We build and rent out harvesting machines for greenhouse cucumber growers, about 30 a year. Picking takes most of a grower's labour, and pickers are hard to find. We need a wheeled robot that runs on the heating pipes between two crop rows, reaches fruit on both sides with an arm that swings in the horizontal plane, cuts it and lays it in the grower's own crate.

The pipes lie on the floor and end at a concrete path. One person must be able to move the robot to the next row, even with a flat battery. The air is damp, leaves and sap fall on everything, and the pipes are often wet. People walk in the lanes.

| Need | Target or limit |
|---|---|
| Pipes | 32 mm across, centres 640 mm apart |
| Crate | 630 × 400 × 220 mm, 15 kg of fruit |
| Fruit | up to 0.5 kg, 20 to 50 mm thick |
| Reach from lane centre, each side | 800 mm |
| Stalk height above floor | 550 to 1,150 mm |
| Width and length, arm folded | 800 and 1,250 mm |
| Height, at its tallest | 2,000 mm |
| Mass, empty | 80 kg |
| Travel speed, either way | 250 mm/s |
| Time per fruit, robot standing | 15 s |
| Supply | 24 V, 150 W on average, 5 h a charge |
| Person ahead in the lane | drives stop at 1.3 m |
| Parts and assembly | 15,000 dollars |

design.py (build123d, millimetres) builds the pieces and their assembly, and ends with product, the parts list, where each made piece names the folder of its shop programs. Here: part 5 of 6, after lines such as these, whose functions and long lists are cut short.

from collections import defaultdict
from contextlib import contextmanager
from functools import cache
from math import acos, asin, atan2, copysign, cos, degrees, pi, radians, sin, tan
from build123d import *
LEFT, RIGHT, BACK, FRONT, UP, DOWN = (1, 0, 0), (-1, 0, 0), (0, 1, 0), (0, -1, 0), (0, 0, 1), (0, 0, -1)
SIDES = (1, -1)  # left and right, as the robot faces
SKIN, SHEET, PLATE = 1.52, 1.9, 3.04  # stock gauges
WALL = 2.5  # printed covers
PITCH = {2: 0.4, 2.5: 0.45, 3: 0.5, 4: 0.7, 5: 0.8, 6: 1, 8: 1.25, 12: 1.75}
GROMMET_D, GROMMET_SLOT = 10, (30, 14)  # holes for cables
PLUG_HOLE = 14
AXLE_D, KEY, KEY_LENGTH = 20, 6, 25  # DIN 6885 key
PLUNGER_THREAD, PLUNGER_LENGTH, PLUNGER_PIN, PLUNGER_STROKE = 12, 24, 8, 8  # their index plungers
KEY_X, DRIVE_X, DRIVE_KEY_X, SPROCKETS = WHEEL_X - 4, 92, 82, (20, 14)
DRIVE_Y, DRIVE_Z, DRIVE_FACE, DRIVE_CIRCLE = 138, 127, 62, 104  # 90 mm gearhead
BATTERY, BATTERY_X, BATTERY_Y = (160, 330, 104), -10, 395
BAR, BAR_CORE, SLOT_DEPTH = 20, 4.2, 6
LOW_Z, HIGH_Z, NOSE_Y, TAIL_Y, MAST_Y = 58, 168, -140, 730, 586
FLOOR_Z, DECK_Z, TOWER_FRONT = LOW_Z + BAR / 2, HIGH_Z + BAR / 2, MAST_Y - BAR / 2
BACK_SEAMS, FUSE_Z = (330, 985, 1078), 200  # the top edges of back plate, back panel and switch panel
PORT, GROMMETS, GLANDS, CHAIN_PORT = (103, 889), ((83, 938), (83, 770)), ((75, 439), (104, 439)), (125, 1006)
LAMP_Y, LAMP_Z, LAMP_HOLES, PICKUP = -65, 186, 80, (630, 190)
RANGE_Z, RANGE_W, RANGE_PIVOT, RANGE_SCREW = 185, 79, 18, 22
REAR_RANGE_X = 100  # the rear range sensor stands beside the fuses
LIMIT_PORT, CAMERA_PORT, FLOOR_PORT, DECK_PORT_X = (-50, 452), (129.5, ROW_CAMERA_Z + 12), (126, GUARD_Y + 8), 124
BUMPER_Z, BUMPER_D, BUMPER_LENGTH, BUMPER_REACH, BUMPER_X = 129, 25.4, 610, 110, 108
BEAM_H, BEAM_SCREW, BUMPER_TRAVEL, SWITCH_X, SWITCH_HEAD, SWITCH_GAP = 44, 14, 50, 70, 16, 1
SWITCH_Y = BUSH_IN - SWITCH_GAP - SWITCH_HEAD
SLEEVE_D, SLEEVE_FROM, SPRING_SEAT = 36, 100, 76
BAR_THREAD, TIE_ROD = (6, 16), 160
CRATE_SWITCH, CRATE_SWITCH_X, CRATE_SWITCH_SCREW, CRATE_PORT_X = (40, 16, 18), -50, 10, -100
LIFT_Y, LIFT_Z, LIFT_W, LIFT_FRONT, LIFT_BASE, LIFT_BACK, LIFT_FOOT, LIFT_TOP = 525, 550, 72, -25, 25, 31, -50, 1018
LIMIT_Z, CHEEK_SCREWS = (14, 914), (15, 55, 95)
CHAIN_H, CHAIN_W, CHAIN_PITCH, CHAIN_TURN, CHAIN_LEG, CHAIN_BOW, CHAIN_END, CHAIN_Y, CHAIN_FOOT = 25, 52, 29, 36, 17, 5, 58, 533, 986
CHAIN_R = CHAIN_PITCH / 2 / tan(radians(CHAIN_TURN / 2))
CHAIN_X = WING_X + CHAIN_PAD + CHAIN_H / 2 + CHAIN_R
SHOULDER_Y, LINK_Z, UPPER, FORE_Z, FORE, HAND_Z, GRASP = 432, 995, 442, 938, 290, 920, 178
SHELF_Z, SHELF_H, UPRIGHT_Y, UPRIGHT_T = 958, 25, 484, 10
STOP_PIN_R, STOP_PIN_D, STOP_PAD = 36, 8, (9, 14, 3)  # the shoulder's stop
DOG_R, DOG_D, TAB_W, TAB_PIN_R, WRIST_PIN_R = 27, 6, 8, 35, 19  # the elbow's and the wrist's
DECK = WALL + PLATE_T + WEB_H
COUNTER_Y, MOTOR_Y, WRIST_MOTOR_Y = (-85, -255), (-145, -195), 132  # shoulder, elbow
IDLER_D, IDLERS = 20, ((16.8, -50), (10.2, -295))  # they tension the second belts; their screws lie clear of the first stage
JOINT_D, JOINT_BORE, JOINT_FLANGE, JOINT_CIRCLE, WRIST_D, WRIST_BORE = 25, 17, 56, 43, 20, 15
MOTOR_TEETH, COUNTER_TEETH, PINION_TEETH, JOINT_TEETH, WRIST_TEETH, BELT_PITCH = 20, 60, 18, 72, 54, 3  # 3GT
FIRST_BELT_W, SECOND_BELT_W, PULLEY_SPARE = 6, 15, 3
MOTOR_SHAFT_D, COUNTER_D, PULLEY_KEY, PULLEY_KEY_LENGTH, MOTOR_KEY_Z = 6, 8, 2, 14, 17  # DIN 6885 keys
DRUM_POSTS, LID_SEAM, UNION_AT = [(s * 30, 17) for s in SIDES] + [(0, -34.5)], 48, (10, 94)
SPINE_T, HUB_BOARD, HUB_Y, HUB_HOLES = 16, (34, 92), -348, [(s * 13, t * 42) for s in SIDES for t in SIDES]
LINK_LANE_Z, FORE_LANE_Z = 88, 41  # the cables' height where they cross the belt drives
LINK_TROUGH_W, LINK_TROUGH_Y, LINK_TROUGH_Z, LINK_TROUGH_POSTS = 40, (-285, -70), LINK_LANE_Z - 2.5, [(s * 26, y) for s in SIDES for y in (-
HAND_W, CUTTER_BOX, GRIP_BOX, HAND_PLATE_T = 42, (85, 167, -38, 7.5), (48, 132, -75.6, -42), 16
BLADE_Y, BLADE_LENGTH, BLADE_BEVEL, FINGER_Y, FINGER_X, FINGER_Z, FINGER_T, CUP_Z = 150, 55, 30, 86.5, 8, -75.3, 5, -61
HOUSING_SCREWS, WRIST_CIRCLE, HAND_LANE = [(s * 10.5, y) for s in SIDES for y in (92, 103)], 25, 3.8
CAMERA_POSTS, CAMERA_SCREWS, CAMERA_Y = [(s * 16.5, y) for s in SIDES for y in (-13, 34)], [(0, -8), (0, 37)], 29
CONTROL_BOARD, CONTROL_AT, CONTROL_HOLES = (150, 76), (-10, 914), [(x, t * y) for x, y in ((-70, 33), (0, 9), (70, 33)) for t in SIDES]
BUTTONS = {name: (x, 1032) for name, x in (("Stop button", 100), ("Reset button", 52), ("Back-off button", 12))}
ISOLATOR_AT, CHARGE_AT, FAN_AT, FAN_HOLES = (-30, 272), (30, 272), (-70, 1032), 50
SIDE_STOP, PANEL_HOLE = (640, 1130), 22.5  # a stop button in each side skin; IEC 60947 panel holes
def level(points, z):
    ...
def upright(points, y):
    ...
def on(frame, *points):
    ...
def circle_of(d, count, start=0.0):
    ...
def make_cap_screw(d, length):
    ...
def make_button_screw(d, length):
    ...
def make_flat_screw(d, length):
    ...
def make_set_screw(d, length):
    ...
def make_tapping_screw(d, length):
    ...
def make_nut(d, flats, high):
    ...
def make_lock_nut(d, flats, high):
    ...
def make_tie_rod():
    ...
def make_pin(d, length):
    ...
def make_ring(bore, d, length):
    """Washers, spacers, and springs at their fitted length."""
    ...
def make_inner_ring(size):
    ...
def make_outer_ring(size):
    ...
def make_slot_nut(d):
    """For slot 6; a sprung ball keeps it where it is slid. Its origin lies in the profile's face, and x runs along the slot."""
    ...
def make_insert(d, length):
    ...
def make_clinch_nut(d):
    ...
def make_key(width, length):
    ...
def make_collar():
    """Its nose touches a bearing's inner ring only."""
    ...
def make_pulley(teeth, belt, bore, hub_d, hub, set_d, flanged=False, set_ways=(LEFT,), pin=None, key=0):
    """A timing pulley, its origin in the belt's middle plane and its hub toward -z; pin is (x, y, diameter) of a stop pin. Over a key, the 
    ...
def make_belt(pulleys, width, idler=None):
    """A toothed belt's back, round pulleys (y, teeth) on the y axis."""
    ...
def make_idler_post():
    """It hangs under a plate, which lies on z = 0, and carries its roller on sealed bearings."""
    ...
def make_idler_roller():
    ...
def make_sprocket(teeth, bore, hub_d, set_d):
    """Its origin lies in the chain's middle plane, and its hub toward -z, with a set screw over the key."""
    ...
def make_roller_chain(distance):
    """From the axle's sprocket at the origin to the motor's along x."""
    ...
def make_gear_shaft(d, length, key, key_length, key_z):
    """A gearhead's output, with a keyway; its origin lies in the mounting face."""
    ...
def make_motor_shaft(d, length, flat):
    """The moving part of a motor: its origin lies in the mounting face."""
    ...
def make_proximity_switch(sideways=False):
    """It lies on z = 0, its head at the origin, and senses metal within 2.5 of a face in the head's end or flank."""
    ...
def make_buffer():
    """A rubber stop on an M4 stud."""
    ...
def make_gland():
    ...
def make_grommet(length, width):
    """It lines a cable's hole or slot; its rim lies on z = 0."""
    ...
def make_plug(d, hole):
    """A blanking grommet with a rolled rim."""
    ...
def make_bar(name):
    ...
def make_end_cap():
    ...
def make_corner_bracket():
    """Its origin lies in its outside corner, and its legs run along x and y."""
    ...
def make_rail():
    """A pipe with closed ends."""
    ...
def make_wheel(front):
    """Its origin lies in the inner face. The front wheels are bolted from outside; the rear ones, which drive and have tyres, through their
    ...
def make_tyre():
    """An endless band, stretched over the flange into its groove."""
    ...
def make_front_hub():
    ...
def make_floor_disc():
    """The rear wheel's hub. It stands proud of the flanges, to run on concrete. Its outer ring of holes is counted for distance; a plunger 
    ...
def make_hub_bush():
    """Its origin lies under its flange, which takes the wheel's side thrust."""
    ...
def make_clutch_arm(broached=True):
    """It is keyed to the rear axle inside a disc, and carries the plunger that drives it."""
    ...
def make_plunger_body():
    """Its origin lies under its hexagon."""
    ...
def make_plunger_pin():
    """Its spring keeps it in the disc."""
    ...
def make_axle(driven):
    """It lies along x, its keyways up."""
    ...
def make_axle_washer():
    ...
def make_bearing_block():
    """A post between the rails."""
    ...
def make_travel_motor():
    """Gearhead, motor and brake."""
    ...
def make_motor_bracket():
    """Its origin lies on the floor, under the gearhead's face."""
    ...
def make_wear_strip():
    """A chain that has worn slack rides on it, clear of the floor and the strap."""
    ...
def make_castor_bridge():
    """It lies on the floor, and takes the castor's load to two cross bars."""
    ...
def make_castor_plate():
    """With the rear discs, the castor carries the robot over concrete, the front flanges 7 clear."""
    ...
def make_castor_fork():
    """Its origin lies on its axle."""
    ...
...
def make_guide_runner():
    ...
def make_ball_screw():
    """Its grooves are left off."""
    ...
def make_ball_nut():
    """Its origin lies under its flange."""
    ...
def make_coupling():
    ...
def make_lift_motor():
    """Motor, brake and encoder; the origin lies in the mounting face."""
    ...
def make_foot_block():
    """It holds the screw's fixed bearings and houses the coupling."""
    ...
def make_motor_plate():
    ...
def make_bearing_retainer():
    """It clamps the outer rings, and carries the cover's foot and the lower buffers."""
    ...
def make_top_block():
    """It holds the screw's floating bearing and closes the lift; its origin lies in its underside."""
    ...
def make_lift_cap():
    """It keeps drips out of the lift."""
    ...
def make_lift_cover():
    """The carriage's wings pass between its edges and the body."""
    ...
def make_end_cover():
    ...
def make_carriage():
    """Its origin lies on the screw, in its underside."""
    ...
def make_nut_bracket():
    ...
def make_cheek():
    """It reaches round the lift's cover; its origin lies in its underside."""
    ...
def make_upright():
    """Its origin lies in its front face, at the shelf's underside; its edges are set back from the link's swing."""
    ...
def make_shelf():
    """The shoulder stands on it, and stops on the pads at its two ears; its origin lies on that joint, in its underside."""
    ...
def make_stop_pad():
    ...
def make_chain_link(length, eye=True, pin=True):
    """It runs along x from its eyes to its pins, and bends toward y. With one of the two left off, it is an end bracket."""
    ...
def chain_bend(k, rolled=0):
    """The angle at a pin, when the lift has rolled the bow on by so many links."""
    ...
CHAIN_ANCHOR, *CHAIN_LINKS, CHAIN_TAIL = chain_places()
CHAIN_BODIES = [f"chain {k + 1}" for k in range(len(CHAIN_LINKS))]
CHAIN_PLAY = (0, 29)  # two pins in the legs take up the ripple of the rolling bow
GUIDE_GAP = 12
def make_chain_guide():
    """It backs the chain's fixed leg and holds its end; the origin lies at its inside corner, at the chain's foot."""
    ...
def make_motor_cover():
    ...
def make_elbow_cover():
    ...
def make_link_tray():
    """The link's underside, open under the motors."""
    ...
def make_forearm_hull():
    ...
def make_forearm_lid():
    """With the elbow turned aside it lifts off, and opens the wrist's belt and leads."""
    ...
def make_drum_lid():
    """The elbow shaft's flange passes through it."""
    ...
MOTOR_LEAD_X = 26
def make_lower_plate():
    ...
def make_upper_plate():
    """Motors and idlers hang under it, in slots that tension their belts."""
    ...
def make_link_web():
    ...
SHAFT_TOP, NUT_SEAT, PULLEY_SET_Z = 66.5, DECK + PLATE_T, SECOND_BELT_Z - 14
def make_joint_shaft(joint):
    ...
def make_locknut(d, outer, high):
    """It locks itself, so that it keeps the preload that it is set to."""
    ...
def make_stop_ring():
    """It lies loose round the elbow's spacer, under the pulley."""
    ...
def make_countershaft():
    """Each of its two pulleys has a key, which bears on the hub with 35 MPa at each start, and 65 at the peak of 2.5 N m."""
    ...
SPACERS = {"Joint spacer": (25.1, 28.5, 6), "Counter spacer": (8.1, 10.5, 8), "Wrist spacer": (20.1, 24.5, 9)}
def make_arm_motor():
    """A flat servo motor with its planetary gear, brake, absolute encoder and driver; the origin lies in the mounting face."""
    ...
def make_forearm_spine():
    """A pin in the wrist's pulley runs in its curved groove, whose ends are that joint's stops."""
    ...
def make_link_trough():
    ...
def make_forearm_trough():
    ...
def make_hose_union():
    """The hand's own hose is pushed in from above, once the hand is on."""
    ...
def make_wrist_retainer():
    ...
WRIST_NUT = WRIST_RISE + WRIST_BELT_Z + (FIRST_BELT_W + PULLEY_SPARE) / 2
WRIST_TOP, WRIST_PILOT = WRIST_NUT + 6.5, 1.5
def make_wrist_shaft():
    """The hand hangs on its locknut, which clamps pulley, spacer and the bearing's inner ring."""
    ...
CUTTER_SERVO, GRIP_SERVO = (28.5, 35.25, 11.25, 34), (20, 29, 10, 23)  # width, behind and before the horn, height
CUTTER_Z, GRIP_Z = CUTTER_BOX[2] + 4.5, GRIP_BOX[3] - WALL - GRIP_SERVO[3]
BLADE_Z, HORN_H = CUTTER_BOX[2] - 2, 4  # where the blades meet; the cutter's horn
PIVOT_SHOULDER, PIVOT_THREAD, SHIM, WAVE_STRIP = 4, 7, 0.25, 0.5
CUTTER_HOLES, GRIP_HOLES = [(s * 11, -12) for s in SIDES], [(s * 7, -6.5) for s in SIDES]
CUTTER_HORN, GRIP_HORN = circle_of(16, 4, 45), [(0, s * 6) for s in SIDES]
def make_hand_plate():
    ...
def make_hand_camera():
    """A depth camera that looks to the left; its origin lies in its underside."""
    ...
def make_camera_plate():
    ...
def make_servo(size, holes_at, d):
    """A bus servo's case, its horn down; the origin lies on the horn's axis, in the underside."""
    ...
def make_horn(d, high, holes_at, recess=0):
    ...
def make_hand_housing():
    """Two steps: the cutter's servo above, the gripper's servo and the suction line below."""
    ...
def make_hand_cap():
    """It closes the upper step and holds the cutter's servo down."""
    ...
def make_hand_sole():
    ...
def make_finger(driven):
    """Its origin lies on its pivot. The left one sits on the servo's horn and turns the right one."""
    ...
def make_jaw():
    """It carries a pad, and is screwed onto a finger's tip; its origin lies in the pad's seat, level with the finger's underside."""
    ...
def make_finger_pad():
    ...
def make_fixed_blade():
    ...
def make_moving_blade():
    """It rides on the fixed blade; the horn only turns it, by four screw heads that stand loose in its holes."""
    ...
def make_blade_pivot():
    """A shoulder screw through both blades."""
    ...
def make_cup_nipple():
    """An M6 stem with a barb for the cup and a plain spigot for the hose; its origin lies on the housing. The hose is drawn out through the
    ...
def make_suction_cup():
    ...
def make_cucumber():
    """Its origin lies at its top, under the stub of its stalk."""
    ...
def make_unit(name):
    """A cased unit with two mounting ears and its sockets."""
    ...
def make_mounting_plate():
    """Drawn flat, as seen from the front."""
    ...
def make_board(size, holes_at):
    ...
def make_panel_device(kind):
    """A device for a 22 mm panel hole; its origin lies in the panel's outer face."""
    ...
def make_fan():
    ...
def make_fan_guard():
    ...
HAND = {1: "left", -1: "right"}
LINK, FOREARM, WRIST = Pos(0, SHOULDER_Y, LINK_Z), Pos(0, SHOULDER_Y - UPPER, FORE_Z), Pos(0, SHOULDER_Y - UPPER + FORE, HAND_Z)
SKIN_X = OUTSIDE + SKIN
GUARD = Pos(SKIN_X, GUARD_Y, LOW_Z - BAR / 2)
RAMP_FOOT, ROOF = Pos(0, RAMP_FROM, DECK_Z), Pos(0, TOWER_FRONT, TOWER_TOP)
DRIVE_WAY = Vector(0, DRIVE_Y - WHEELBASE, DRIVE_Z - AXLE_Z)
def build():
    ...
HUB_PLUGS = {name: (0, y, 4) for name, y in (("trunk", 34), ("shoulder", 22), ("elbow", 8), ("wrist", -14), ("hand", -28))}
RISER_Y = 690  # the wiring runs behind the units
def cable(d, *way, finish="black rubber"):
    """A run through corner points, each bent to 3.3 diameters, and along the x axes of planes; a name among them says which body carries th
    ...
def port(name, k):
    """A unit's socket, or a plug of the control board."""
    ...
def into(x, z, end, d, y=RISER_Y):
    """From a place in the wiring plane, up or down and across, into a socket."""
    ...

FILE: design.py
def tower_cables():
    links = [(7, "Fuse block", 1, "Contactor", 0), (7, "Contactor", 2, "Contactor 2", 0), (7, "Contactor 2", 2, "Fuse block 2", 0), (5, "Fuse block 2", 1, "Travel driver", 2), (5, "Fuse block 2", 2, "Lift driver", 2),
             (4, "Fuse block", 2, "Converter", 0), (4, "Fuse block", 3, "board", "supply"), (3, "Fuse block", 4, "Safety relay", 0),
             (3, "Safety relay", 7, "Contactor", 1), (3, "Safety relay", 8, "Contactor 2", 1), (3, "Safety relay", 9, "board", "stop"), (3, "board", "arm", "Fuse block 2", 3),
             (4, "Converter", 2, "Vision computer", 0), (3, "Converter", 1, "Router", 0), (4, "Vision computer", 1, "Router", 1), (3, "Vision computer", 4, "board", "computer"),
             (3, "board", "drivers", "Travel driver", 3), (3, "Travel driver", 1, "Lift driver", 3), (3, "board", "pump", "Vacuum pump", 1), (3, "board", "valve", "Vacuum valve", 1)]
    runs = []
    for k, (d, a, i, c, j) in enumerate(links):
        start = port(a, i)
        runs.append(cable(d, start, *into(start[0], start[2], port(c, j), d, RISER_Y + 7 + 6 * (k % 3))))
    for start, end in ((port("Water trap", 0), port("Vacuum valve", 2)), (port("Vacuum valve", 0), port("Vacuum pump", 0))):
        runs.append(cable(4, start, *into(start[0], start[2], end, 4, RISER_Y - 12), finish="blue plastic"))
    rear, top, plug_y, lane = REAR + SKIN - 30, FLOOR_Z + SKIN + BATTERY[2] - 20, BATTERY_Y + BATTERY[1] / 2 + 14, RISER_Y - 10
    for d, (x, z), finish in ((9, ISOLATOR_AT, "red rubber"), (5, CHARGE_AT, "black rubber")):
        runs += [cable(d, (x, plug_y, top), (x, plug_y + 25, top), (x, plug_y + 80, FUSE_Z - 5), (x, rear, FUSE_Z - 5), finish=finish),
                 cable(d, (x, rear, FUSE_Z + 5), (x, lane, FUSE_Z + 5), (x, lane, z - 5), (x, rear, z - 5), finish=finish)]
    runs += [cable(9, (ISOLATOR_AT[0], rear, ISOLATOR_AT[1] + 5), *into(ISOLATOR_AT[0], ISOLATOR_AT[1] + 5, port("Fuse block", 0), 9, lane), finish="red rubber"),
             *[cable(3, (s * (SKIN_X - 30), *SIDE_STOP), (s * 116, *SIDE_STOP), *into(s * 116, SIDE_STOP[1], port("Safety relay", 13 if s > 0 else 12), 3, RISER_Y + 4)) for s in SIDES],
             cable(3, *on(ROOF * ANTENNA, (0, 0, -12), (0, 0, -32)), (0, 646, 1125), *into(30, 1100, port("Router", 2), 3, 660)),
             cable(2.5, (FAN_AT[0] + 10, REAR - 15, FAN_AT[1] + 28.8), *into(FAN_AT[0] + 10, FAN_AT[1] + 28.8, port("board", "fan"), 2.5)),
             cable(4, *upright([CAMERA_PORT], TOWER_FRONT - 9), *into(*CAMERA_PORT, port("Vision computer", 2), 4, RISER_Y + 5))]
    leads = [("Stop button", 0, "Safety relay", 11), ("Reset button", 0, "Safety relay", 10), ("Back-off button", 4, "board", "back-off"), ("Back-off button", -4, "Travel driver", 4)]
    for k, (button, aside, unit, j) in enumerate(leads):
        x, z = BUTTONS[button]
        runs.append(cable(3, (x + aside, rear, z), *into(x + aside, z, port(unit, j), 3, RISER_Y - 4 * k)))
    for k, (x, z) in enumerate(GLANDS):
        motor = LIFT_Z + LIFT_FOOT - MOTOR_PLATE_T - 94 - 10 * k
        runs.append(cable(5, (44, LIFT_Y, motor), (x, LIFT_Y, motor), (x, LIFT_Y, z), *into(x, z, port("Lift driver", k), 5)))
    for k, (name, z) in enumerate(zip(("lower limit", "upper limit"), LIMIT_Z)):
        x, y, z = -LIFT_W / 2 - 4.5, LIFT_Y + LIMIT_Y, LIFT_Z + z - 8
        lane = LIMIT_PORT[0] + 3 - 6 * k
        runs.append(cable(2.5, (x, y, z), (x, y, z - 15), (lane, y + 14, z - 50), (lane, y + 14, LIMIT_PORT[1]), *into(lane, LIMIT_PORT[1], port("board", name), 2.5)))
    return runs

def chassis_cables():
    def aft(x, z, end, d):
        """Back along the top rails, and up into the tower."""
        return into(x, z, end, d, 686)

    runs = [cable(6, (-25, DRIVE_Y + 56, DRIVE_Z), (-25, DRIVE_Y + 78, DRIVE_Z), (-128, DRIVE_Y + 78, DRIVE_Z), (-128, 560, DRIVE_Z + 22), *aft(-128, DRIVE_Z + 22, port("Travel driver", 0), 6)),
            cable(3, (0, NOSE_Y - BAR / 2 - SKIN - RANGE_PIVOT + 12, RANGE_Z), (0, -143, RANGE_Z), (0, -133, 168), (0, -60, 168), (130, -60, 168), *aft(130, 168, port("Safety relay", 5), 3)),
            cable(2.5, CRATE_LEAD, *[(x, CRATE_LEAD.Y, z) for x, z in ((CRATE_PORT_X, CRATE_LEAD.Z), (CRATE_PORT_X, 166), (-130, 166))], *aft(-130, 166, port("Safety relay", 6), 2.5)),
            cable(3, (REAR_RANGE_X, REAR + SKIN + RANGE_PIVOT - 12, RANGE_Z), *into(REAR_RANGE_X, RANGE_Z, port("Safety relay", 14), 3, RISER_Y - 8))]
    x = FLOOR_PORT[0]
    runs.append(cable(2.5, *on(GUARD * SENSOR, (18, -4, 5.5), (29, -4, 5.5)), (*FLOOR_PORT, 36), (*FLOOR_PORT, 86), (x, 636, 86), (x, 636, 172), *aft(x, 172, port("board", "rail"), 2.5)))
    for s, hand in HAND.items():
        x = s * DECK_PORT_X
        runs += [cable(2.5, (s * (SKIN_X - 3), LAMP_Y, LAMP_Z), (x, LAMP_Y, LAMP_Z), (x, LAMP_Y, 164), *aft(x, 164, port("board", f"{hand} lamp"), 2.5)),
                 cable(3, (s * (SKIN_X - 14), *PICKUP), (s * 130, *PICKUP), *aft(s * 130, PICKUP[1], port("board", f"{hand} pickup"), 3))]
        side, x, z = s * (SWITCH_X - 4), s * (SWITCH_X - 18), BUMPER_Z + BEAM_H / 2 + 6  # they pass between the yokes' ears
        front, rear = NOSE_Y - BAR / 2 + SWITCH_Y - 5, REAR - SWITCH_Y + 5
        runs += [cable(2.5, (side, front, z), (x, front, z), (x, -50, z), (s * 134, -30, z), *aft(s * 134, z, port("Safety relay", 1 if s > 0 else 2), 2.5)),
                 cable(2.5, (side, rear, z), (x, rear, z), (x, 712, z + 30), (x, RISER_Y, 260), *into(x, 300, port("Safety relay", 3 if s > 0 else 4), 2.5))]
    return runs


def trunk(d, k, start):
    """One of three lanes from the tower, through the chain and the shoulder, into the upper link."""
    y, z, rise = CHAIN_Y + 12 * k, CHAIN_PORT[1] - 7 * k, SHELF_Z + 4
    bow = [item for body, link in zip(CHAIN_BODIES, CHAIN_LINKS) for item in (body, Plane(link * Pos(CHAIN_PITCH / 2, 0, CHAIN_Y - y)))]
    moving = CHAIN_X - CHAIN_R
    return [*into(CHAIN_PORT[0] + 4, z, start, d)[::-1], (CHAIN_PORT[0] - 5, y, z), (CHAIN_X + CHAIN_R, y, z), *bow,
            "carriage", (moving, y, rise), (moving, SHOULDER_Y + 5 * k, rise), (0, SHOULDER_Y + 5 * k, rise), (0, SHOULDER_Y + 5 * k, LINK_Z - 5),
            "upper link", *on(LINK, (5 * k, 0, 55), (5 * k, 0, 79), (5 * k, -38, 79), (5 * k, LINK_TROUGH_Y[1], LINK_LANE_Z))]


def arm_cables():
    def hub(name):
        return HUB_PLUGS[name][0], HUB_Y + HUB_PLUGS[name][1], NUT_SEAT + 6.6

    def over(name, z):
        return [(*hub(name)[:2], z), hub(name)]

    def elbow(x, y, z):
        return [*on(LINK, (x, y - UPPER, z), (x, y - UPPER, 55)), "forearm", *on(FOREARM, (x, y, 20))]

    def slack(x, y, lane, to):
        """A loose loop in the forearm's bulge."""
        return on(FOREARM, (x, y, -14), (lane, 36, -44), (lane, to, -44))

    def wrist(lane, start, k):
        """Along the forearm and down the wrist, three abreast, into the hand plate's groove."""
        x = HAND_LANE * k
        return [*on(FOREARM, (lane, start, FORE_LANE_Z), (x, 230, FORE_LANE_Z), (x, FORE, FORE_LANE_Z), (x, FORE, 26)), "hand", *on(WRIST, (x, 0, 4), (x, 0, -12))]

    def past_hub(k):
        return [*on(LINK, (16 * k, -240, LINK_LANE_Z), (16 * k, -380, LINK_LANE_Z), (5 * k, -415, 87)), *elbow(5 * k, 0, 87)]

    servo, above = BLADE_Y - CUTTER_SERVO[1], LINK_LANE_Z + 4
    runs = [cable(5, *trunk(5, 0, port("Fuse block 2", 3)), *on(LINK, *over("trunk", LINK_LANE_Z))),
            cable(4, *trunk(4, -1, port("Vision computer", 3)), *past_hub(-1), *slack(-5, 0, -10, 70), *wrist(-10, 70, -1), *on(WRIST, (-HAND_LANE, CAMERA_Y + 49, -12), (-HAND_LANE, CAMERA_Y + 49, -26))),
            cable(4, *trunk(4, 1, port("Water trap", 1)), *past_hub(1), *slack(5, 0, *UNION_AT), *on(FOREARM, (*UNION_AT, WALL - 10)), finish="blue plastic"),
            cable(4, "forearm", *on(FOREARM, (*UNION_AT, WALL + 22)), *wrist(*UNION_AT, 1), *on(WRIST, (HAND_LANE, 103.5, -12), (0, 103.5, CUP_Z), (0, GRIP_BOX[1] - 15, CUP_Z)), finish="blue plastic"),
            cable(3.5, "upper link", *on(LINK, *over("wrist", 91)[::-1], (0, -415, 91)), *elbow(0, -3, 85), *slack(0, -3, 3, 56), *on(FOREARM, (0, 85, -29), (0, WRIST_MOTOR_Y - 29, -29))),
            cable(3, "upper link", *on(LINK, *over("hand", 83)[::-1], (0, -410, 83)), *elbow(0, 3, 80), *slack(0, 3, -4, 62), *wrist(-4, 62, 0), *on(WRIST, (0, 85, -12), (-2.5, 100, -12), (-2.5, servo, -12))),
            cable(2.5, "hand", *on(WRIST, (-2.5, servo, -26), (-2.5, 92, -26), (0, 92, GRIP_Z + GRIP_SERVO[3])))]
    for k, (joint, y) in enumerate(zip(("shoulder", "elbow"), MOTOR_Y)):
        runs.append(cable(3.5, "upper link", *on(LINK, (MOTOR_LEAD_X, y, DECK - 27), (MOTOR_LEAD_X, y, above), (5 + 5 * k, y - 35, above), (5 + 5 * k, -280, above), *over(joint, above))))
    return runs


# ---------------------------------------------------------------- the product

BLACK, SILVER, PROFILE, STEEL, IVORY = "#242424 anodised aluminium", "#b9b9b9 anodised aluminium", "#858585 anodised aluminium", "stainless steel", "#e2dbd2 plastic"


def made(name, material, finish, **more):
    return {"folder": name.lower().replace(" ", "_"), "material": material, "finish": finish, **more}


def bought(what, finish=None, material=None, grams=None, **more):
    return {"bought": what, **({"finish": finish, "material": material, "grams": grams} if finish else {}), **more}


def stainless(what):
    return {"bought": what, "finish": STEEL}


def thread(d, start, end, male=False, pitch=None):
    return {"male": male, "d": d, "pitch": pitch or PITCH[d], "from": list(start), "to": list(end)}


def female(d, points, way, depth):
    return [thread(d, p, Vector(p) + Vector(way) * depth) for p in points]


def hinge(name, parent, at, axis=UP, moves=None, **more):
    return {"name": name, "type": "hinge", "on": parent, "moves": moves or name, "at": list(at), "axis": list(axis), **more}


def slide(name, parent, at, axis, limits, moves=None, **more):
    return {"name": name, "type": "slide", "on": parent, "moves": moves or name, "at": list(at), "axis": list(axis), "range": list(limits), **more}


def belted(follows, drive, small, big, belt):
    return {"follows": follows, "drive": drive, "between": [small, big], "belt": belt}


def rolling(moves):
    show, now, rolled = [], defaultdict(float), 0
    for seconds, links, to in moves:
        count = max(abs(links - rolled), 1)
        for k in range(1, count + 1):
            n = rolled + (links - rolled) * k // count
            chain = {body: chain_bend(pin, n) - chain_bend(pin) for pin, body in enumerate(CHAIN_BODIES) if pin not in CHAIN_PLAY}
            show.append({"move": {"lift": 2 * CHAIN_PITCH * n, **{j: now[j] + (v - now[j]) * k / count for j, v in to.items()}, **chain}, "seconds": round(seconds / count, 2), "steady": count > 1})
        now.update(to)
        rolled = links
    return show


SHAFT_THREAD = thread(JOINT_D, (0, 0, SHAFT_TOP), (0, 0, NUT_SEAT + 1.45), True, 1.5)
WRIST_THREAD = thread(WRIST_D, (0, 0, WRIST_TOP), (0, 0, WRIST_NUT + 1.3), True, 1)
ARM_MOTOR = "flat servo motor 44 mm 18-32 V 30 W with 10:1 planetary gear, 1 N m at 250 rpm, keyed shaft, power-off brake, multi-turn absolute encoder and CAN driver"
PLUNGER = "index plunger M12, pin 8, stroke 8, stainless, with knob and rest position"

if __name__ == "__main__":
    bench = build()

    def copies(name, piece):
        return [place * piece for place in bench.places[name]]

    assembly = Compound(children=[
        *copies("Nose post left", make_bar("Nose post left")),  # Nose post left
        *copies("Bottom rail left", make_bar("Bottom rail left")),  # Bottom rail left
        *copies("Top rail left", make_bar("Top rail left")),  # Top rail left
        *copies("Mast left", make_bar("Mast left")),  # Mast left
        *copies("Tail post left", make_bar("Tail post left")),  # Tail post left
        *copies("Nose post right", make_bar("Nose post right")),  # Nose post right
        *copies("Bottom rail right", make_bar("Bottom rail right")),  # Bottom rail right
        *copies("Top rail right", make_bar("Top rail right")),  # Top rail right
        *copies("Mast right", make_bar("Mast right")),  # Mast right
        *copies("Tail post right", make_bar("Tail post right")),  # Tail post right
        *copies("Cross bar", make_bar("Cross bar")),  # Cross bar
        *copies("Wide cross bar", make_bar("Wide cross bar")),  # Wide cross bar
        *copies("Tower tie", make_bar("Tower tie")),  # Tower tie
        *copies("Top bar", make_bar("Top bar")),  # Top bar
        *copies("Backbone", make_bar("Backbone")),  # Backbone
        *copies("Bearer", make_bar("Bearer")),  # Bearer
        *copies("Rack tie", make_bar("Rack tie")),  # Rack tie
        *copies("Rack bar", make_bar("Rack bar")),  # Rack bar
        *copies("End cap", make_end_cap()),  # End cap
        *copies("Corner bracket", make_corner_bracket()),  # Corner bracket
        *copies("Rail", make_rail()),  # Rail
        *copies("Front wheel", make_wheel(True)),  # Front wheel
        *copies("Rear wheel", make_wheel(False)),  # Rear wheel
        *copies("Tyre", make_tyre()),  # Tyre
        *copies("Front hub", make_front_hub()),  # Front hub
        *copies("Floor disc", make_floor_disc()),  # Floor disc
        *copies("Hub bush", make_hub_bush()),  # Hub bush
        *copies("Clutch arm", make_clutch_arm()),  # Clutch arm
        *copies("Plunger body", make_plunger_body()),  # Plunger body
        *copies("Plunger pin", make_plunger_pin()),  # Plunger pin
        *copies("Front axle", make_axle(False)),  # Front axle
        *copies("Rear axle", make_axle(True)),  # Rear axle
        *copies("Axle washer", make_axle_washer()),  # Axle washer
        *copies("Bearing block", make_bearing_block()),  # Bearing block
        *copies("Key", make_key(KEY, KEY_LENGTH)),  # Key
        *copies("Pulley key", make_key(PULLEY_KEY, PULLEY_KEY_LENGTH)),  # Pulley key
        *copies("Collar", make_collar()),  # Collar
        *copies("Travel motor", make_travel_motor()),  # Travel motor
        *copies("Travel shaft", make_gear_shaft(18, 42, KEY, KEY_LENGTH, DRIVE_KEY_X - DRIVE_FACE)),  # Travel shaft
        *copies("Axle sprocket", make_sprocket(SPROCKETS[0], AXLE_D, 40, 5)),  # Axle sprocket
        *copies("Drive sprocket", make_sprocket(SPROCKETS[1], 18, 31, 4)),  # Drive sprocket
        *copies("Travel chain", make_roller_chain(DRIVE_WAY.length)),  # Travel chain
        *copies("Wear strip", make_wear_strip()),  # Wear strip
        *copies("Joint pulley", make_pulley(JOINT_TEETH, SECOND_BELT_W, JOINT_D, 40, 10, 5, set_ways=(LEFT, BACK), pin=(0, -DOG_R, DOG_D))),  # Joint pulley
        *copies("Idler post", make_idler_post()),  # Idler post
        *copies("Idler roller", make_idler_roller()),  # Idler roller
        *copies("Pinion pulley", make_pulley(PINION_TEETH, SECOND_BELT_W, COUNTER_D, 18, 8, 4, True, key=PULLEY_KEY)),  # Pinion pulley
        *copies("Counter pulley", make_pulley(COUNTER_TEETH, FIRST_BELT_W, COUNTER_D, 22, 7, 4, key=PULLEY_KEY)),  # Counter pulley
        *copies("Wrist pulley", make_pulley(WRIST_TEETH, FIRST_BELT_W, WRIST_D, 0, 0, 4, pin=(-WRIST_PIN_R, 0, 4))),  # Wrist pulley
        *copies("Back plate", make_back_plate()),  # Back plate
        *copies("Baffle", make_baffle()),  # Baffle
        *copies("Motor pulley", make_pulley(MOTOR_TEETH, FIRST_BELT_W, MOTOR_SHAFT_D, 16, 6, 3, True, key=PULLEY_KEY)),  # Motor pulley
        *copies("Shoulder belt", make_belt([(0, JOINT_TEETH), (COUNTER_Y[0], PINION_TEETH)], SECOND_BELT_W, IDLERS[0])),  # Shoulder belt
        *copies("Elbow belt", make_belt([(COUNTER_Y[1], PINION_TEETH), (-UPPER, JOINT_TEETH)], SECOND_BELT_W, IDLERS[1])),  # Elbow belt
        *copies("Motor belt", make_belt([(0, COUNTER_TEETH), (COUNTER_Y[0] - MOTOR_Y[0], MOTOR_TEETH)], FIRST_BELT_W)),  # Motor belt
        *copies("Wrist belt", make_belt([(FORE, WRIST_TEETH), (WRIST_MOTOR_Y, MOTOR_TEETH)], FIRST_BELT_W)),  # Wrist belt
        *copies("Castor plate", make_castor_plate()),  # Castor plate
        *copies("Castor fork", make_castor_fork()),  # Castor fork
        *copies("Castor wheel", make_castor_wheel()),  # Castor wheel
        *copies("Castor bridge", make_castor_bridge()),  # Castor bridge
        *copies("Motor bracket", make_motor_bracket()),  # Motor bracket
        *copies("Battery", make_battery()),  # Battery
        *copies("Battery strap", make_battery_strap()),  # Battery strap
        *copies("Side skin", make_side_skin()),  # Side skin
        *copies("Nose plate", make_nose_plate()),  # Nose plate
        *copies("Floor", make_floor()),  # Floor
        *copies("Deck", make_deck()),  # Deck
        *copies("Hatch", make_hatch()),  # Hatch
        *copies("Hatch gasket", make_hatch_gasket()),  # Hatch gasket
        *copies("Roof", make_roof()),  # Roof
        *copies("Roof seal", make_roof_seal()),  # Roof seal
        *copies("Antenna", make_antenna()),  # Antenna
        *copies("Push handle", make_handle()),  # Push handle
        *copies("Back panel", make_back_panel()),  # Back panel
        *copies("Switch panel", make_switch_panel()),  # Switch panel
        *copies("Tower panel left", make_tower_panel(1)),  # Tower panel left
        *copies("Tower panel right", make_tower_panel(-1)),  # Tower panel right
        *copies("Post cover", make_post_cover()),  # Post cover
        *copies("Crate stop left", make_crate_stop(1)),  # Crate stop left
        *copies("Crate stop right", make_crate_stop(-1)),  # Crate stop right
        *copies("Mounting plate", make_mounting_plate()),  # Mounting plate
        *copies("Rail guard", make_rail_guard()),  # Rail guard
        *copies("Range bracket", make_range_bracket()),  # Range bracket
        *copies("Camera bracket", make_camera_bracket()),  # Camera bracket
        *copies("Rack bracket", make_rack_bracket()),  # Rack bracket
        *copies("Bumper yoke", make_bumper_yoke()),  # Bumper yoke
        *copies("Camera plate", make_camera_plate()),  # Camera plate
        *copies("Wrist retainer", make_wrist_retainer()),  # Wrist retainer
        *copies("Rail sensor", make_rail_sensor()),  # Rail sensor
        *copies("Sensor holder", make_sensor_holder()),  # Sensor holder
        *copies("Side lamp", make_side_lamp()),  # Side lamp
        *copies("Pickup", make_pickup()),  # Pickup
        *copies("Range sensor", make_range_sensor()),  # Range sensor
        *copies("Row camera", make_row_camera()),  # Row camera
        *copies("Proximity switch", make_proximity_switch()),  # Proximity switch
        *copies("Limit switch", make_proximity_switch(sideways=True)),  # Limit switch
        *copies("Bumper beam", make_bumper_beam()),  # Bumper beam
        *copies("Bumper bush", make_bumper_bush()),  # Bumper bush
        *copies("Bumper arm", make_bumper_arm()),  # Bumper arm
        *copies("Bumper spring", make_bumper_spring()),  # Bumper spring
        *copies("Bumper bar", make_bumper_bar()),  # Bumper bar
        *copies("Bumper sleeve", make_bumper_sleeve()),  # Bumper sleeve
        *copies("Crate", make_crate()),  # Crate
        *copies("Crate switch", make_crate_switch()),  # Crate switch
        *copies("Rack foot", make_rack_foot()),  # Rack foot
        *copies("Lift body", make_lift_body()),  # Lift body
        *copies("Lift cover", make_lift_cover()),  # Lift cover
        *copies("Lift cap", make_lift_cap()),  # Lift cap
        *copies("End cover", make_end_cover()),  # End cover
        *copies("Guide rail", make_guide_rail()),  # Guide rail
        *copies("Guide runner", make_guide_runner()),  # Guide runner
        *copies("Ball screw", make_ball_screw()),  # Ball screw
        *copies("Ball nut", make_ball_nut()),  # Ball nut
        *copies("Coupling", make_coupling()),  # Coupling
        *copies("Lift motor", make_lift_motor()),  # Lift motor
        *copies("Lift shaft", make_motor_shaft(10, 20, 4.5)),  # Lift shaft
        *copies("Buffer", make_buffer()),  # Buffer
        *copies("Foot block", make_foot_block()),  # Foot block
        *copies("Bearing retainer", make_bearing_retainer()),  # Bearing retainer
        *copies("Top block", make_top_block()),  # Top block
        *copies("Carriage", make_carriage()),  # Carriage
        *copies("Nut bracket", make_nut_bracket()),  # Nut bracket
        *copies("Cheek", make_cheek()),  # Cheek
        *copies("Lower plate", make_lower_plate()),  # Lower plate
        *copies("Upper plate", make_upper_plate()),  # Upper plate
        *copies("Link web", make_link_web()),  # Link web
        *copies("Forearm spine", make_forearm_spine()),  # Forearm spine
        *copies("Motor plate", make_motor_plate()),  # Motor plate
        *copies("Upright", make_upright()),  # Upright
        *copies("Shelf", make_shelf()),  # Shelf
        *copies("Stop pad", make_stop_pad()),  # Stop pad
        *copies("Stop ring", make_stop_ring()),  # Stop ring
        *copies("Hand plate", make_hand_plate()),  # Hand plate
        *copies("Chain anchor", make_chain_link(CHAIN_END, eye=False)),  # Chain anchor
        *copies("Chain link", make_chain_link(CHAIN_PITCH)),  # Chain link
        *copies("Chain tail", make_chain_link(CHAIN_END, pin=False)),  # Chain tail
        *copies("Chain guide", make_chain_guide()),  # Chain guide
        *copies("Spacer", make_ring(4.3, 10, GUIDE_GAP)),  # Spacer
        *copies("Motor cover", make_motor_cover()),  # Motor cover
        *copies("Elbow cover", make_elbow_cover()),  # Elbow cover
        *copies("Link tray", make_link_tray()),  # Link tray
        *copies("Forearm hull", make_forearm_hull()),  # Forearm hull
        *copies("Forearm lid", make_forearm_lid()),  # Forearm lid
        *copies("Drum lid", make_drum_lid()),  # Drum lid
        *copies("Link trough", make_link_trough()),  # Link trough
        *copies("Forearm trough", make_forearm_trough()),  # Forearm trough
        *copies("Hand housing", make_hand_housing()),  # Hand housing
        *copies("Hand cap", make_hand_cap()),  # Hand cap
        *copies("Hand sole", make_hand_sole()),  # Hand sole
        *copies("Shoulder shaft", make_joint_shaft("shoulder")),  # Shoulder shaft
        *copies("Elbow shaft", make_joint_shaft("elbow")),  # Elbow shaft
        *copies("Wrist shaft", make_wrist_shaft()),  # Wrist shaft
        *copies("Countershaft", make_countershaft()),  # Countershaft
        *copies("Joint spacer", make_ring(*SPACERS["Joint spacer"])),  # Joint spacer
        *copies("Counter spacer", make_ring(*SPACERS["Counter spacer"])),  # Counter spacer
        *copies("Wrist spacer", make_ring(*SPACERS["Wrist spacer"])),  # Wrist spacer
        *copies("Locknut", make_locknut(JOINT_D, 33, 7)),  # Locknut
        *copies("Wrist locknut", make_locknut(WRIST_D, 28, 6)),  # Wrist locknut
        *copies("Arm motor", make_arm_motor()),  # Arm motor
        *copies("Arm motor shaft", make_gear_shaft(MOTOR_SHAFT_D, 28, PULLEY_KEY, PULLEY_KEY_LENGTH, MOTOR_KEY_Z)),  # Arm motor shaft
        *copies("Hose union", make_hose_union()),  # Hose union
        *copies("Hand camera", make_hand_camera()),  # Hand camera
        *copies("Camera spacer", make_ring(3.2, 6, 25)),  # Camera spacer
        *copies("Board spacer", make_ring(3.2, 6, 5)),  # Board spacer
        *copies("Cutter servo", make_servo(CUTTER_SERVO, CUTTER_HOLES, 2.5)),  # Cutter servo
        *copies("Cutter horn", make_horn(20.5, HORN_H, CUTTER_HORN, recess=10)),  # Cutter horn
        *copies("Grip servo", make_servo(GRIP_SERVO, GRIP_HOLES, 2)),  # Grip servo
        *copies("Grip horn", make_horn(16, GRIP_Z - FINGER_Z - FINGER_T, GRIP_HORN)),  # Grip horn
        *copies("Finger left", make_finger(True)),  # Finger left
        *copies("Finger right", make_finger(False)),  # Finger right
        *copies("Jaw", make_jaw()),  # Jaw
        *copies("Finger pad", make_finger_pad()),  # Finger pad
        *copies("Finger pin", make_pin(4, 14)),  # Finger pin
        *copies("Fixed blade", make_fixed_blade()),  # Fixed blade
        *copies("Moving blade", make_moving_blade()),  # Moving blade
        *copies("Blade pivot", make_blade_pivot()),  # Blade pivot
        *copies("Cup nipple", make_cup_nipple()),  # Cup nipple
        *copies("Nipple insert", make_insert(6, 8)),  # Nipple insert
        *copies("Suction cup", make_suction_cup()),  # Suction cup
        *copies("Cucumber", make_cucumber()),  # Cucumber
        *copies("Vision computer", make_unit("Vision computer")),  # Vision computer
        *copies("Router", make_unit("Router")),  # Router
        *copies("Converter", make_unit("Converter")),  # Converter
        *copies("Vacuum pump", make_unit("Vacuum pump")),  # Vacuum pump
        *copies("Water trap", make_unit("Water trap")),  # Water trap
        *copies("Vacuum valve", make_unit("Vacuum valve")),  # Vacuum valve
        *copies("Lift driver", make_unit("Lift driver")),  # Lift driver
        *copies("Travel driver", make_unit("Travel driver")),  # Travel driver
        *copies("Safety relay", make_unit("Safety relay")),  # Safety relay
        *copies("Contactor", make_unit("Contactor")),  # Contactor
        *copies("Fuse block", make_unit("Fuse block")),  # Fuse block
        *copies("Control board", make_board(CONTROL_BOARD, CONTROL_HOLES)),  # Control board
        *copies("Hub board", make_board(HUB_BOARD, HUB_HOLES)),  # Hub board
        *copies("Stop button", make_panel_device("stop")),  # Stop button
        *copies("Reset button", make_panel_device("button")),  # Reset button
        *copies("Back-off button", make_panel_device("button")),  # Back-off button
        *copies("Isolator", make_panel_device("isolator")),  # Isolator
        *copies("Main fuse", make_panel_device("fuse")),  # Main fuse
        *copies("Charge fuse", make_panel_device("fuse")),  # Charge fuse
        *copies("Charge socket", make_panel_device("socket")),  # Charge socket
        *copies("Panel nut", make_ring(22, 29, 5)),  # Panel nut
        *copies("Fan", make_fan()),  # Fan

        *copies("Fan guard", make_fan_guard()),  # Fan guard
        *copies("Gland", make_gland()),  # Gland
        *copies("Gland nut", make_nut(12, 15, 4)),  # Gland nut
        *copies("Grommet", make_grommet(GROMMET_D, GROMMET_D)),  # Grommet
        *copies("Slot grommet", make_grommet(*GROMMET_SLOT)),  # Slot grommet
        *copies("Port plug", make_plug(62, 50)),  # Port plug
        *copies("Hole plug", make_plug(22, PLUG_HOLE)),  # Hole plug
        *copies("Bearing 6004 outer", make_outer_ring("6004")),  # Bearing 6004 outer
        *copies("Bearing 6004 inner", make_inner_ring("6004")),  # Bearing 6004 inner
        *copies("Bearing 6805 outer", make_outer_ring("6805")),  # Bearing 6805 outer
        *copies("Bearing 6805 inner", make_inner_ring("6805")),  # Bearing 6805 inner
        *copies("Bearing 2008 outer", make_outer_ring("2008")),  # Bearing 2008 outer
        *copies("Bearing 2008 inner", make_inner_ring("2008")),  # Bearing 2008 inner
        *copies("Bearing 6001 outer", make_outer_ring("6001")),  # Bearing 6001 outer
        *copies("Bearing 6001 inner", make_inner_ring("6001")),  # Bearing 6001 inner
        *copies("Bearing 6000 outer", make_outer_ring("6000")),  # Bearing 6000 outer
        *copies("Bearing 6000 inner", make_inner_ring("6000")),  # Bearing 6000 inner
        *copies("Bearing 688 outer", make_outer_ring("688")),  # Bearing 688 outer
        *copies("Bearing 688 inner", make_inner_ring("688")),  # Bearing 688 inner
        *copies("Clinch nut M3", make_clinch_nut(3)),  # Clinch nut M3
        *copies("Clinch nut M4", make_clinch_nut(4)),  # Clinch nut M4
        *copies("Slot nut M4", make_slot_nut(4)),  # Slot nut M4
        *copies("Slot nut M5", make_slot_nut(5)),  # Slot nut M5
        *copies("Nut M4", make_nut(4, 7, 3.2)),  # Nut M4
        *copies("Lock nut M4", make_lock_nut(4, 7, 3.2)),  # Lock nut M4
        *copies("Lock nut M6", make_lock_nut(6, 10, 5.2)),  # Lock nut M6
        *copies("Tie rod", make_tie_rod()),  # Tie rod
        *copies("Thin nut M12", make_nut(12, 18, 6)),  # Thin nut M12
        *copies("Washer M4", make_ring(4.3, 9, 0.8)),  # Washer M4
        *copies("Washer M5", make_ring(5.3, 10, 1)),  # Washer M5
        *copies("Washer M6", make_ring(6.4, 12, 1.6)),  # Washer M6
        *copies("Washer M8", make_ring(8.4, 16, 1.6)),  # Washer M8
        *copies("Wave washer M5", make_ring(5.3, 10, WAVE_STRIP)),  # Wave washer M5
        *copies("Pivot shim", make_ring(5.1, 10, SHIM)),  # Pivot shim
        *copies("Dowel 3x8", make_pin(3, 8)),  # Dowel 3x8
        *copies("Dowel 4x12", make_pin(4, 12)),  # Dowel 4x12
        *copies("Dowel 6x16", make_pin(6, 16)),  # Dowel 6x16
        *copies("Dowel 6x24", make_pin(DOG_D, 24)),  # Dowel 6x24
        *copies("Stop pin", make_pin(STOP_PIN_D, 32)),  # Stop pin
        *copies("Button screw M3x5", make_button_screw(3, 5)),  # Button screw M3x5
        *copies("Button screw M3x6", make_button_screw(3, 6)),  # Button screw M3x6
        *copies("Button screw M3x8", make_button_screw(3, 8)),  # Button screw M3x8
        *copies("Button screw M3x10", make_button_screw(3, 10)),  # Button screw M3x10
        *copies("Button screw M3x12", make_button_screw(3, 12)),  # Button screw M3x12
        *copies("Button screw M4x6", make_button_screw(4, 6)),  # Button screw M4x6
        *copies("Button screw M4x8", make_button_screw(4, 8)),  # Button screw M4x8
        *copies("Button screw M4x10", make_button_screw(4, 10)),  # Button screw M4x10
        *copies("Button screw M4x12", make_button_screw(4, 12)),  # Button screw M4x12
        *copies("Button screw M4x16", make_button_screw(4, 16)),  # Button screw M4x16
        *copies("Button screw M4x20", make_button_screw(4, 20)),  # Button screw M4x20
        *copies("Button screw M4x25", make_button_screw(4, 25)),  # Button screw M4x25
        *copies("Button screw M5x10", make_button_screw(5, 10)),  # Button screw M5x10
        *copies("Button screw M5x12", make_button_screw(5, 12)),  # Button screw M5x12
        *copies("Button screw M6x12", make_button_screw(6, 12)),  # Button screw M6x12
        *copies("Cap screw M2x3", make_cap_screw(2, 3)),  # Cap screw M2x3
        *copies("Cap screw M2x5", make_cap_screw(2, 5)),  # Cap screw M2x5
        *copies("Cap screw M2x6", make_cap_screw(2, 6)),  # Cap screw M2x6
        *copies("Cap screw M2x8", make_cap_screw(2, 8)),  # Cap screw M2x8
        *copies("Cap screw M2.5x14", make_cap_screw(2.5, 14)),  # Cap screw M2.5x14
        *copies("Cap screw M3x8", make_cap_screw(3, 8)),  # Cap screw M3x8
        *copies("Cap screw M3x10", make_cap_screw(3, 10)),  # Cap screw M3x10
        *copies("Cap screw M3x12", make_cap_screw(3, 12)),  # Cap screw M3x12
        *copies("Cap screw M3x16", make_cap_screw(3, 16)),  # Cap screw M3x16
        *copies("Cap screw M3x35", make_cap_screw(3, 35)),  # Cap screw M3x35
        *copies("Cap screw M4x12", make_cap_screw(4, 12)),  # Cap screw M4x12
        *copies("Cap screw M4x16", make_cap_screw(4, 16)),  # Cap screw M4x16
        *copies("Cap screw M4x30", make_cap_screw(4, 30)),  # Cap screw M4x30
        *copies("Cap screw M4x45", make_cap_screw(4, 45)),  # Cap screw M4x45
        *copies("Cap screw M5x8", make_cap_screw(5, 8)),  # Cap screw M5x8
        *copies("Cap screw M5x10", make_cap_screw(5, 10)),  # Cap screw M5x10
        *copies("Cap screw M5x16", make_cap_screw(5, 16)),  # Cap screw M5x16
        *copies("Cap screw M5x20", make_cap_screw(5, 20)),  # Cap screw M5x20
        *copies("Cap screw M5x25", make_cap_screw(5, 25)),  # Cap screw M5x25
        *copies("Cap screw M5x45", make_cap_screw(5, 45)),  # Cap screw M5x45
        *copies("Cap screw M6x10", make_cap_screw(6, 10)),  # Cap screw M6x10
        *copies("Cap screw M6x16", make_cap_screw(6, 16)),  # Cap screw M6x16
        *copies("Cap screw M8x16", make_cap_screw(8, 16)),  # Cap screw M8x16
        *copies("Cap screw M8x20", make_cap_screw(8, 20)),  # Cap screw M8x20
        *copies("Cap screw M8x35", make_cap_screw(8, 35)),  # Cap screw M8x35
        *copies("Cap screw M8x70", make_cap_screw(8, 70)),  # Cap screw M8x70
        *copies("Flat screw M4x20", make_flat_screw(4, 20)),  # Flat screw M4x20
        *copies("Flat screw M5x10", make_flat_screw(5, 10)),  # Flat screw M5x10
        *copies("Flat screw M5x30", make_flat_screw(5, 30)),  # Flat screw M5x30
        *copies("Set screw M3x5", make_set_screw(3, 5)),  # Set screw M3x5
        *copies("Set screw M4x4", make_set_screw(4, 4)),  # Set screw M4x4
        *copies("Set screw M4x6", make_set_screw(4, 6)),  # Set screw M4x6
        *copies("Set screw M5x6", make_set_screw(5, 6)),  # Set screw M5x6
        *copies("Set screw M5x8", make_set_screw(5, 8)),  # Set screw M5x8
        *copies("Tapping screw 2.9x9.5", make_tapping_screw(2.9, 9.5)),  # Tapping screw 2.9x9.5
        *copies("Tapping screw 2.9x25", make_tapping_screw(2.9, 25)),  # Tapping screw 2.9x25
    ])

    product = {
        "name": "Rail-running cucumber harvester",
        "yearly": 30,
        "pieces": {
            "Nose post left": made("Nose post left", "aluminium 6063-T6", PROFILE),
            "Bottom rail left": made("Bottom rail left", "aluminium 6063-T6", PROFILE),
            "Top rail left": made("Top rail left", "aluminium 6063-T6", PROFILE),
            "Mast left": made("Mast left", "aluminium 6063-T6", PROFILE),
            "Tail post left": made("Tail post left", "aluminium 6063-T6", PROFILE),
            "Nose post right": made("Nose post right", "aluminium 6063-T6", PROFILE),
            "Bottom rail right": made("Bottom rail right", "aluminium 6063-T6", PROFILE),
            "Top rail right": made("Top rail right", "aluminium 6063-T6", PROFILE),
            "Mast right": made("Mast right", "aluminium 6063-T6", PROFILE),
            "Tail post right": made("Tail post right", "aluminium 6063-T6", PROFILE),
            "Cross bar": made("Cross bar", "aluminium 6063-T6", PROFILE),
            "Wide cross bar": made("Wide cross bar", "aluminium 6063-T6", PROFILE),
            "Tower tie": made("Tower tie", "aluminium 6063-T6", PROFILE),
            "Top bar": made("Top bar", "aluminium 6063-T6", PROFILE),
            "Backbone": made("Backbone", "aluminium 6063-T6", PROFILE),
            "Bearer": made("Bearer", "aluminium 6063-T6", PROFILE),
            "Rack tie": made("Rack tie", "aluminium 6063-T6", PROFILE),
            "Rack bar": made("Rack bar", "aluminium 6063-T6", PROFILE),
            "End cap": bought("profile end cap 20 x 20", "light grey rubber", "TPE", 1),
            "Corner bracket": bought("corner bracket 20 x 20 for slot 6", "dark grey paint", "aluminium A380", 6),
            "Rail": bought("greenhouse rail pipe 32 x 1.2, ends closed", "#3c3c3c paint", "mild steel S235", 925),
            "Front wheel": made("Front wheel", "acetal (POM)", "black plastic"),
            "Rear wheel": made("Rear wheel", "acetal (POM)", "black plastic"),
            "Tyre": bought("endless polyurethane tyre 28 x 4 for a 152 groove, 80 Shore A", "black rubber", "TPU", 66),
            "Front hub": made("Front hub", "aluminium 6061-T6", "aluminium"),
            "Floor disc": made("Floor disc", "aluminium 6061-T6", "aluminium"),
            "Hub bush": bought("flanged plain bush 20 x 23 x 21.5, dry-running, bore D11 once pressed in", "dark grey plastic", "PA6", 5),
            "Clutch arm": made("Clutch arm", "aluminium 6061-T6", "aluminium"),
            "Plunger body": bought(PLUNGER, STEEL, "stainless steel 303", 22, threads=[thread(PLUNGER_THREAD, (0, 0, 0), (0, 0, -PLUNGER_LENGTH), True)]),
            "Plunger pin": bought(PLUNGER, "black plastic", "stainless steel 303", 16),
            "Front axle": made("Front axle", "stainless steel 303", STEEL),
            "Rear axle": made("Rear axle", "stainless steel 303", STEEL),
            "Axle washer": made("Axle washer", "stainless steel 304", STEEL),
            "Bearing block": made("Bearing block", "aluminium 6061-T6", BLACK),
            "Key": bought("parallel key DIN 6885 A 6 x 6 x 25", STEEL, "stainless steel 304", 7),
            "Pulley key": bought("parallel key DIN 6885 A 2 x 2 x 14", STEEL, "stainless steel 304", 0.4),
            "Collar": bought("bearing shaft collar 20 x 35 x 12", "aluminium", "aluminium 6061-T6", 19, threads=[thread(5, (17.5, 0, 7), (10, 0, 7))]),
            "Travel motor": bought("brushless gear motor 24 V 100 W 36:1, 90 mm, with Hall sensors and power-off brake", "dark grey paint", "aluminium A380", 3200, threads=female(8, level(circle_of(DRIVE_CIRCLE, 4, 45), 0), DOWN, 16)),
            "Travel shaft": bought("brushless gear motor 24 V 100 W 36:1, 90 mm, with Hall sensors and power-off brake", STEEL, "steel C45", 105),
            "Axle sprocket": bought("sprocket 06B-1, 20 teeth, bore 20 with keyway", STEEL, "stainless steel 304", 240, threads=[thread(5, (20, 0, -16), (12.8, 0, -16))]),
            "Drive sprocket": bought("sprocket 06B-1, 14 teeth, bore 18 with keyway", STEEL, "stainless steel 304", 115, threads=[thread(4, (15.5, 0, -16), (11.8, 0, -16))]),
            "Travel chain": bought("roller chain 06B-1, 114 links with connecting link", STEEL, "stainless steel 304", 445),
            "Wear strip": bought("self-adhesive nylon wear strip 20 x 2, 160 long", "white plastic", "PA6", 7),
            "Joint pulley": bought("timing pulley 3GT 72 teeth, bore 25, with a pin hole", "aluminium", "aluminium 6061-T6", 165, threads=[thread(5, (20, 0, -14), (12.5, 0, -14)), thread(5, (0, 20, -14), (0, 12.5, -14))]),
            "Idler post": bought("belt idler 20 x 16 on a tapped post", STEEL, "stainless steel 303", 11, threads=female(4, [(0, 0, 0)], DOWN, 9)),
            "Idler roller": bought("belt idler 20 x 16 on a tapped post", "aluminium", "aluminium 6061-T6", 12),
            "Pinion pulley": bought("timing pulley 3GT 18 teeth, bore 8 with keyway", "aluminium", "aluminium 6061-T6", 12, threads=[thread(4, (9, 0, -13), (5, 0, -13))]),
            "Counter pulley": bought("timing pulley 3GT 60 teeth, bore 8 with keyway", "aluminium", "aluminium 6061-T6", 63, threads=[thread(4, (11, 0, -8), (5, 0, -8))]),
            "Wrist pulley": bought("timing pulley 3GT 54 teeth, bore 20, with a pin hole", "aluminium", "aluminium 6061-T6", 39, threads=[thread(4, (24, 0, 0), (10, 0, 0))]),
            "Back plate": made("Back plate", "aluminium 5052-H32", SILVER),
            "Baffle": made("Baffle", "aluminium 5052-H32", BLACK),
            "Motor pulley": bought("timing pulley 3GT 20 teeth, bore 6 with keyway", "aluminium", "aluminium 6061-T6", 9, threads=[thread(3, (8, 0, -7.5), (4, 0, -7.5))]),
            "Shoulder belt": bought("timing belt 318-3GT-15", "black rubber", "rubber CR", 12),
            "Elbow belt": bought("timing belt 516-3GT-15", "black rubber", "rubber CR", 20),
            "Motor belt": bought("timing belt 246-3GT-6", "black rubber", "rubber CR", 4),
            "Wrist belt": bought("timing belt 429-3GT-6", "black rubber", "rubber CR", 7),
            "Castor plate": bought("low swivel castor 50 x 24, 60 kg", "black paint", "mild steel S235", 75),
            "Castor fork": bought("low swivel castor 50 x 24, 60 kg", "black paint", "mild steel S235", 70),
            "Castor wheel": bought("low swivel castor 50 x 24, 60 kg", "black plastic", "PA6", 45),
            "Castor bridge": made("Castor bridge", "aluminium 5052-H32", SILVER),
            "Motor bracket": made("Motor bracket", "stainless steel 304", STEEL),
            "Battery": bought("LiFePO4 battery 25.6 V 30 Ah with protection board and thermistor", "dark blue plastic", "ABS", 7200),
            "Battery strap": made("Battery strap", "aluminium 5052-H32", SILVER),
            "Side skin": made("Side skin", "aluminium 5052-H32", SILVER),
            "Nose plate": made("Nose plate", "aluminium 5052-H32", SILVER),
            "Floor": made("Floor", "aluminium 5052-H32", SILVER),
            "Deck": made("Deck", "aluminium 5052-H32", SILVER),
            "Hatch": made("Hatch", "aluminium 5052-H32", SILVER),
            "Hatch gasket": made("Hatch gasket", "rubber EPDM", "black rubber"),
            "Roof": made("Roof", "aluminium 5052-H32", SILVER),
            "Roof seal": bought("self-adhesive EPDM foam strip 4 x 6, 175 long", "black rubber", "foam", 1),
            "Antenna": bought("LTE dome antenna 48 x 50, 698 to 2700 MHz, IP67, M12 stud, with coax lead and SMA plug", "black plastic", "ASA", 65, threads=[thread(12, (0, 0, 0), (0, 0, -12), True, 1)]),
            "Push handle": bought("bow handle 180 x 48, for M5 screws from the front", "black plastic", "PA6-GF30", 65),
            "Back panel": made("Back panel", "aluminium 5052-H32", SILVER),
            "Switch panel": made("Switch panel", "aluminium 5052-H32", SILVER),
            "Tower panel left": made("Tower panel left", "aluminium 5052-H32", SILVER),
            "Tower panel right": made("Tower panel right", "aluminium 5052-H32", SILVER),
            "Post cover": made("Post cover", "aluminium 5052-H32", SILVER),
            "Crate stop left": made("Crate stop left", "aluminium 5052-H32", SILVER),
            "Crate stop right": made("Crate stop right", "aluminium 5052-H32", SILVER),
            "Mounting plate": made("Mounting plate", "aluminium 5052-H32", SILVER),
            "Rail guard": made("Rail guard", "aluminium 5052-H32", PROFILE),
            "Range bracket": made("Range bracket", "aluminium 5052-H32", PROFILE),
            "Camera bracket": made("Camera bracket", "aluminium 5052-H32", PROFILE),
            "Rack bracket": made("Rack bracket", "aluminium 5052-H32", PROFILE),
            "Bumper yoke": made("Bumper yoke", "stainless steel 304", STEEL),
            "Camera plate": made("Camera plate", "aluminium 5052-H32", PROFILE),
            "Wrist retainer": made("Wrist retainer", "stainless steel 304", STEEL),
            "Rail sensor": bought("laser photoelectric sensor 24 V with background suppression", "dark grey plastic", "PBT-GF30", 15, threads=female(3, level(SENSOR_HOLES, 0), UP, 11)),
            "Sensor holder": made("Sensor holder", "PA12", "black plastic"),
            "Side lamp": bought("LED work lamp 24 V 3 W", "#202424 plastic", "PC", 45, threads=female(3, [(s * LAMP_HOLES / 2, 0, 0) for s in SIDES], BACK, 8)),
            "Pickup": bought("flush inductive sensor M12, long barrel, 24 V, 3 mm on all metals", "#555555 paint", "stainless steel 304", 45, threads=[thread(12, (0, 0, 12), (0, 0, -14), True, 1)]),
            "Range sensor": bought("time-of-flight range sensor 24 V 2 W, with two fail-safe outputs", "#4a4a4a plastic", "PC", 140, threads=[thread(6, (s * RANGE_W / 2, 0, 0), (s * (RANGE_W / 2 - 12), 0, 0)) for s in SIDES]),
            "Row camera": bought("USB camera module 5 V, with a 4-pin JST plug", "#606060 plastic", "ABS", 30, threads=female(3, [(0, s * 10, 0) for s in SIDES], UP, 7)),
            "Proximity switch": bought("flat fail-safe inductive switch 24 V, two outputs, 2.5 mm on all metals", "black plastic", "PBT-GF30", 5),
            "Limit switch": bought("flat side-sensing inductive switch 24 V, 2.5 mm on all metals", "black plastic", "PBT-GF30", 5),
            "Bumper beam": made("Bumper beam", "aluminium 6061-T6", PROFILE),
            "Bumper bush": bought("flanged linear ball bushing LMHP12L 12 x 21 x 57, stainless, sealed", STEEL, "stainless steel 420", 105),
            "Bumper arm": made("Bumper arm", "stainless steel 420", STEEL),
            "Bumper spring": made("Bumper spring", "stainless steel 304", STEEL),
            "Bumper bar": made("Bumper bar", "aluminium 6061-T6", "aluminium", threads=female(BAR_THREAD[0], [(BUMPER_REACH - SLEEVE_FROM, 0, s * BUMPER_X) for s in SIDES], RIGHT, BAR_THREAD[1])),
            "Bumper sleeve": made("Bumper sleeve", "aluminium 6061-T6", "aluminium"),
            "Crate": bought("harvest crate 630 x 400 x 220", "#8fb3bd plastic", "PP", 1600),
            "Crate switch": bought("sealed plunger switch 24 V, two contacts, 3 N, 3 mm travel", "black plastic", "PBT-GF30", 25),
            "Rack foot": made("Rack foot", "PA12", "black plastic"),
            "Lift body": made("Lift body", "aluminium 6063-T6", BLACK),
            "Lift cover": made("Lift cover", "aluminium 5052-H32", BLACK),
            "Lift cap": made("Lift cap", "aluminium 5052-H32", BLACK),
            "End cover": made("End cover", "PA12", "#262626 plastic"),
            "Guide rail": bought("linear ball guide MGN9H, rail 960 with two blocks", STEEL, "stainless steel 420", 365),
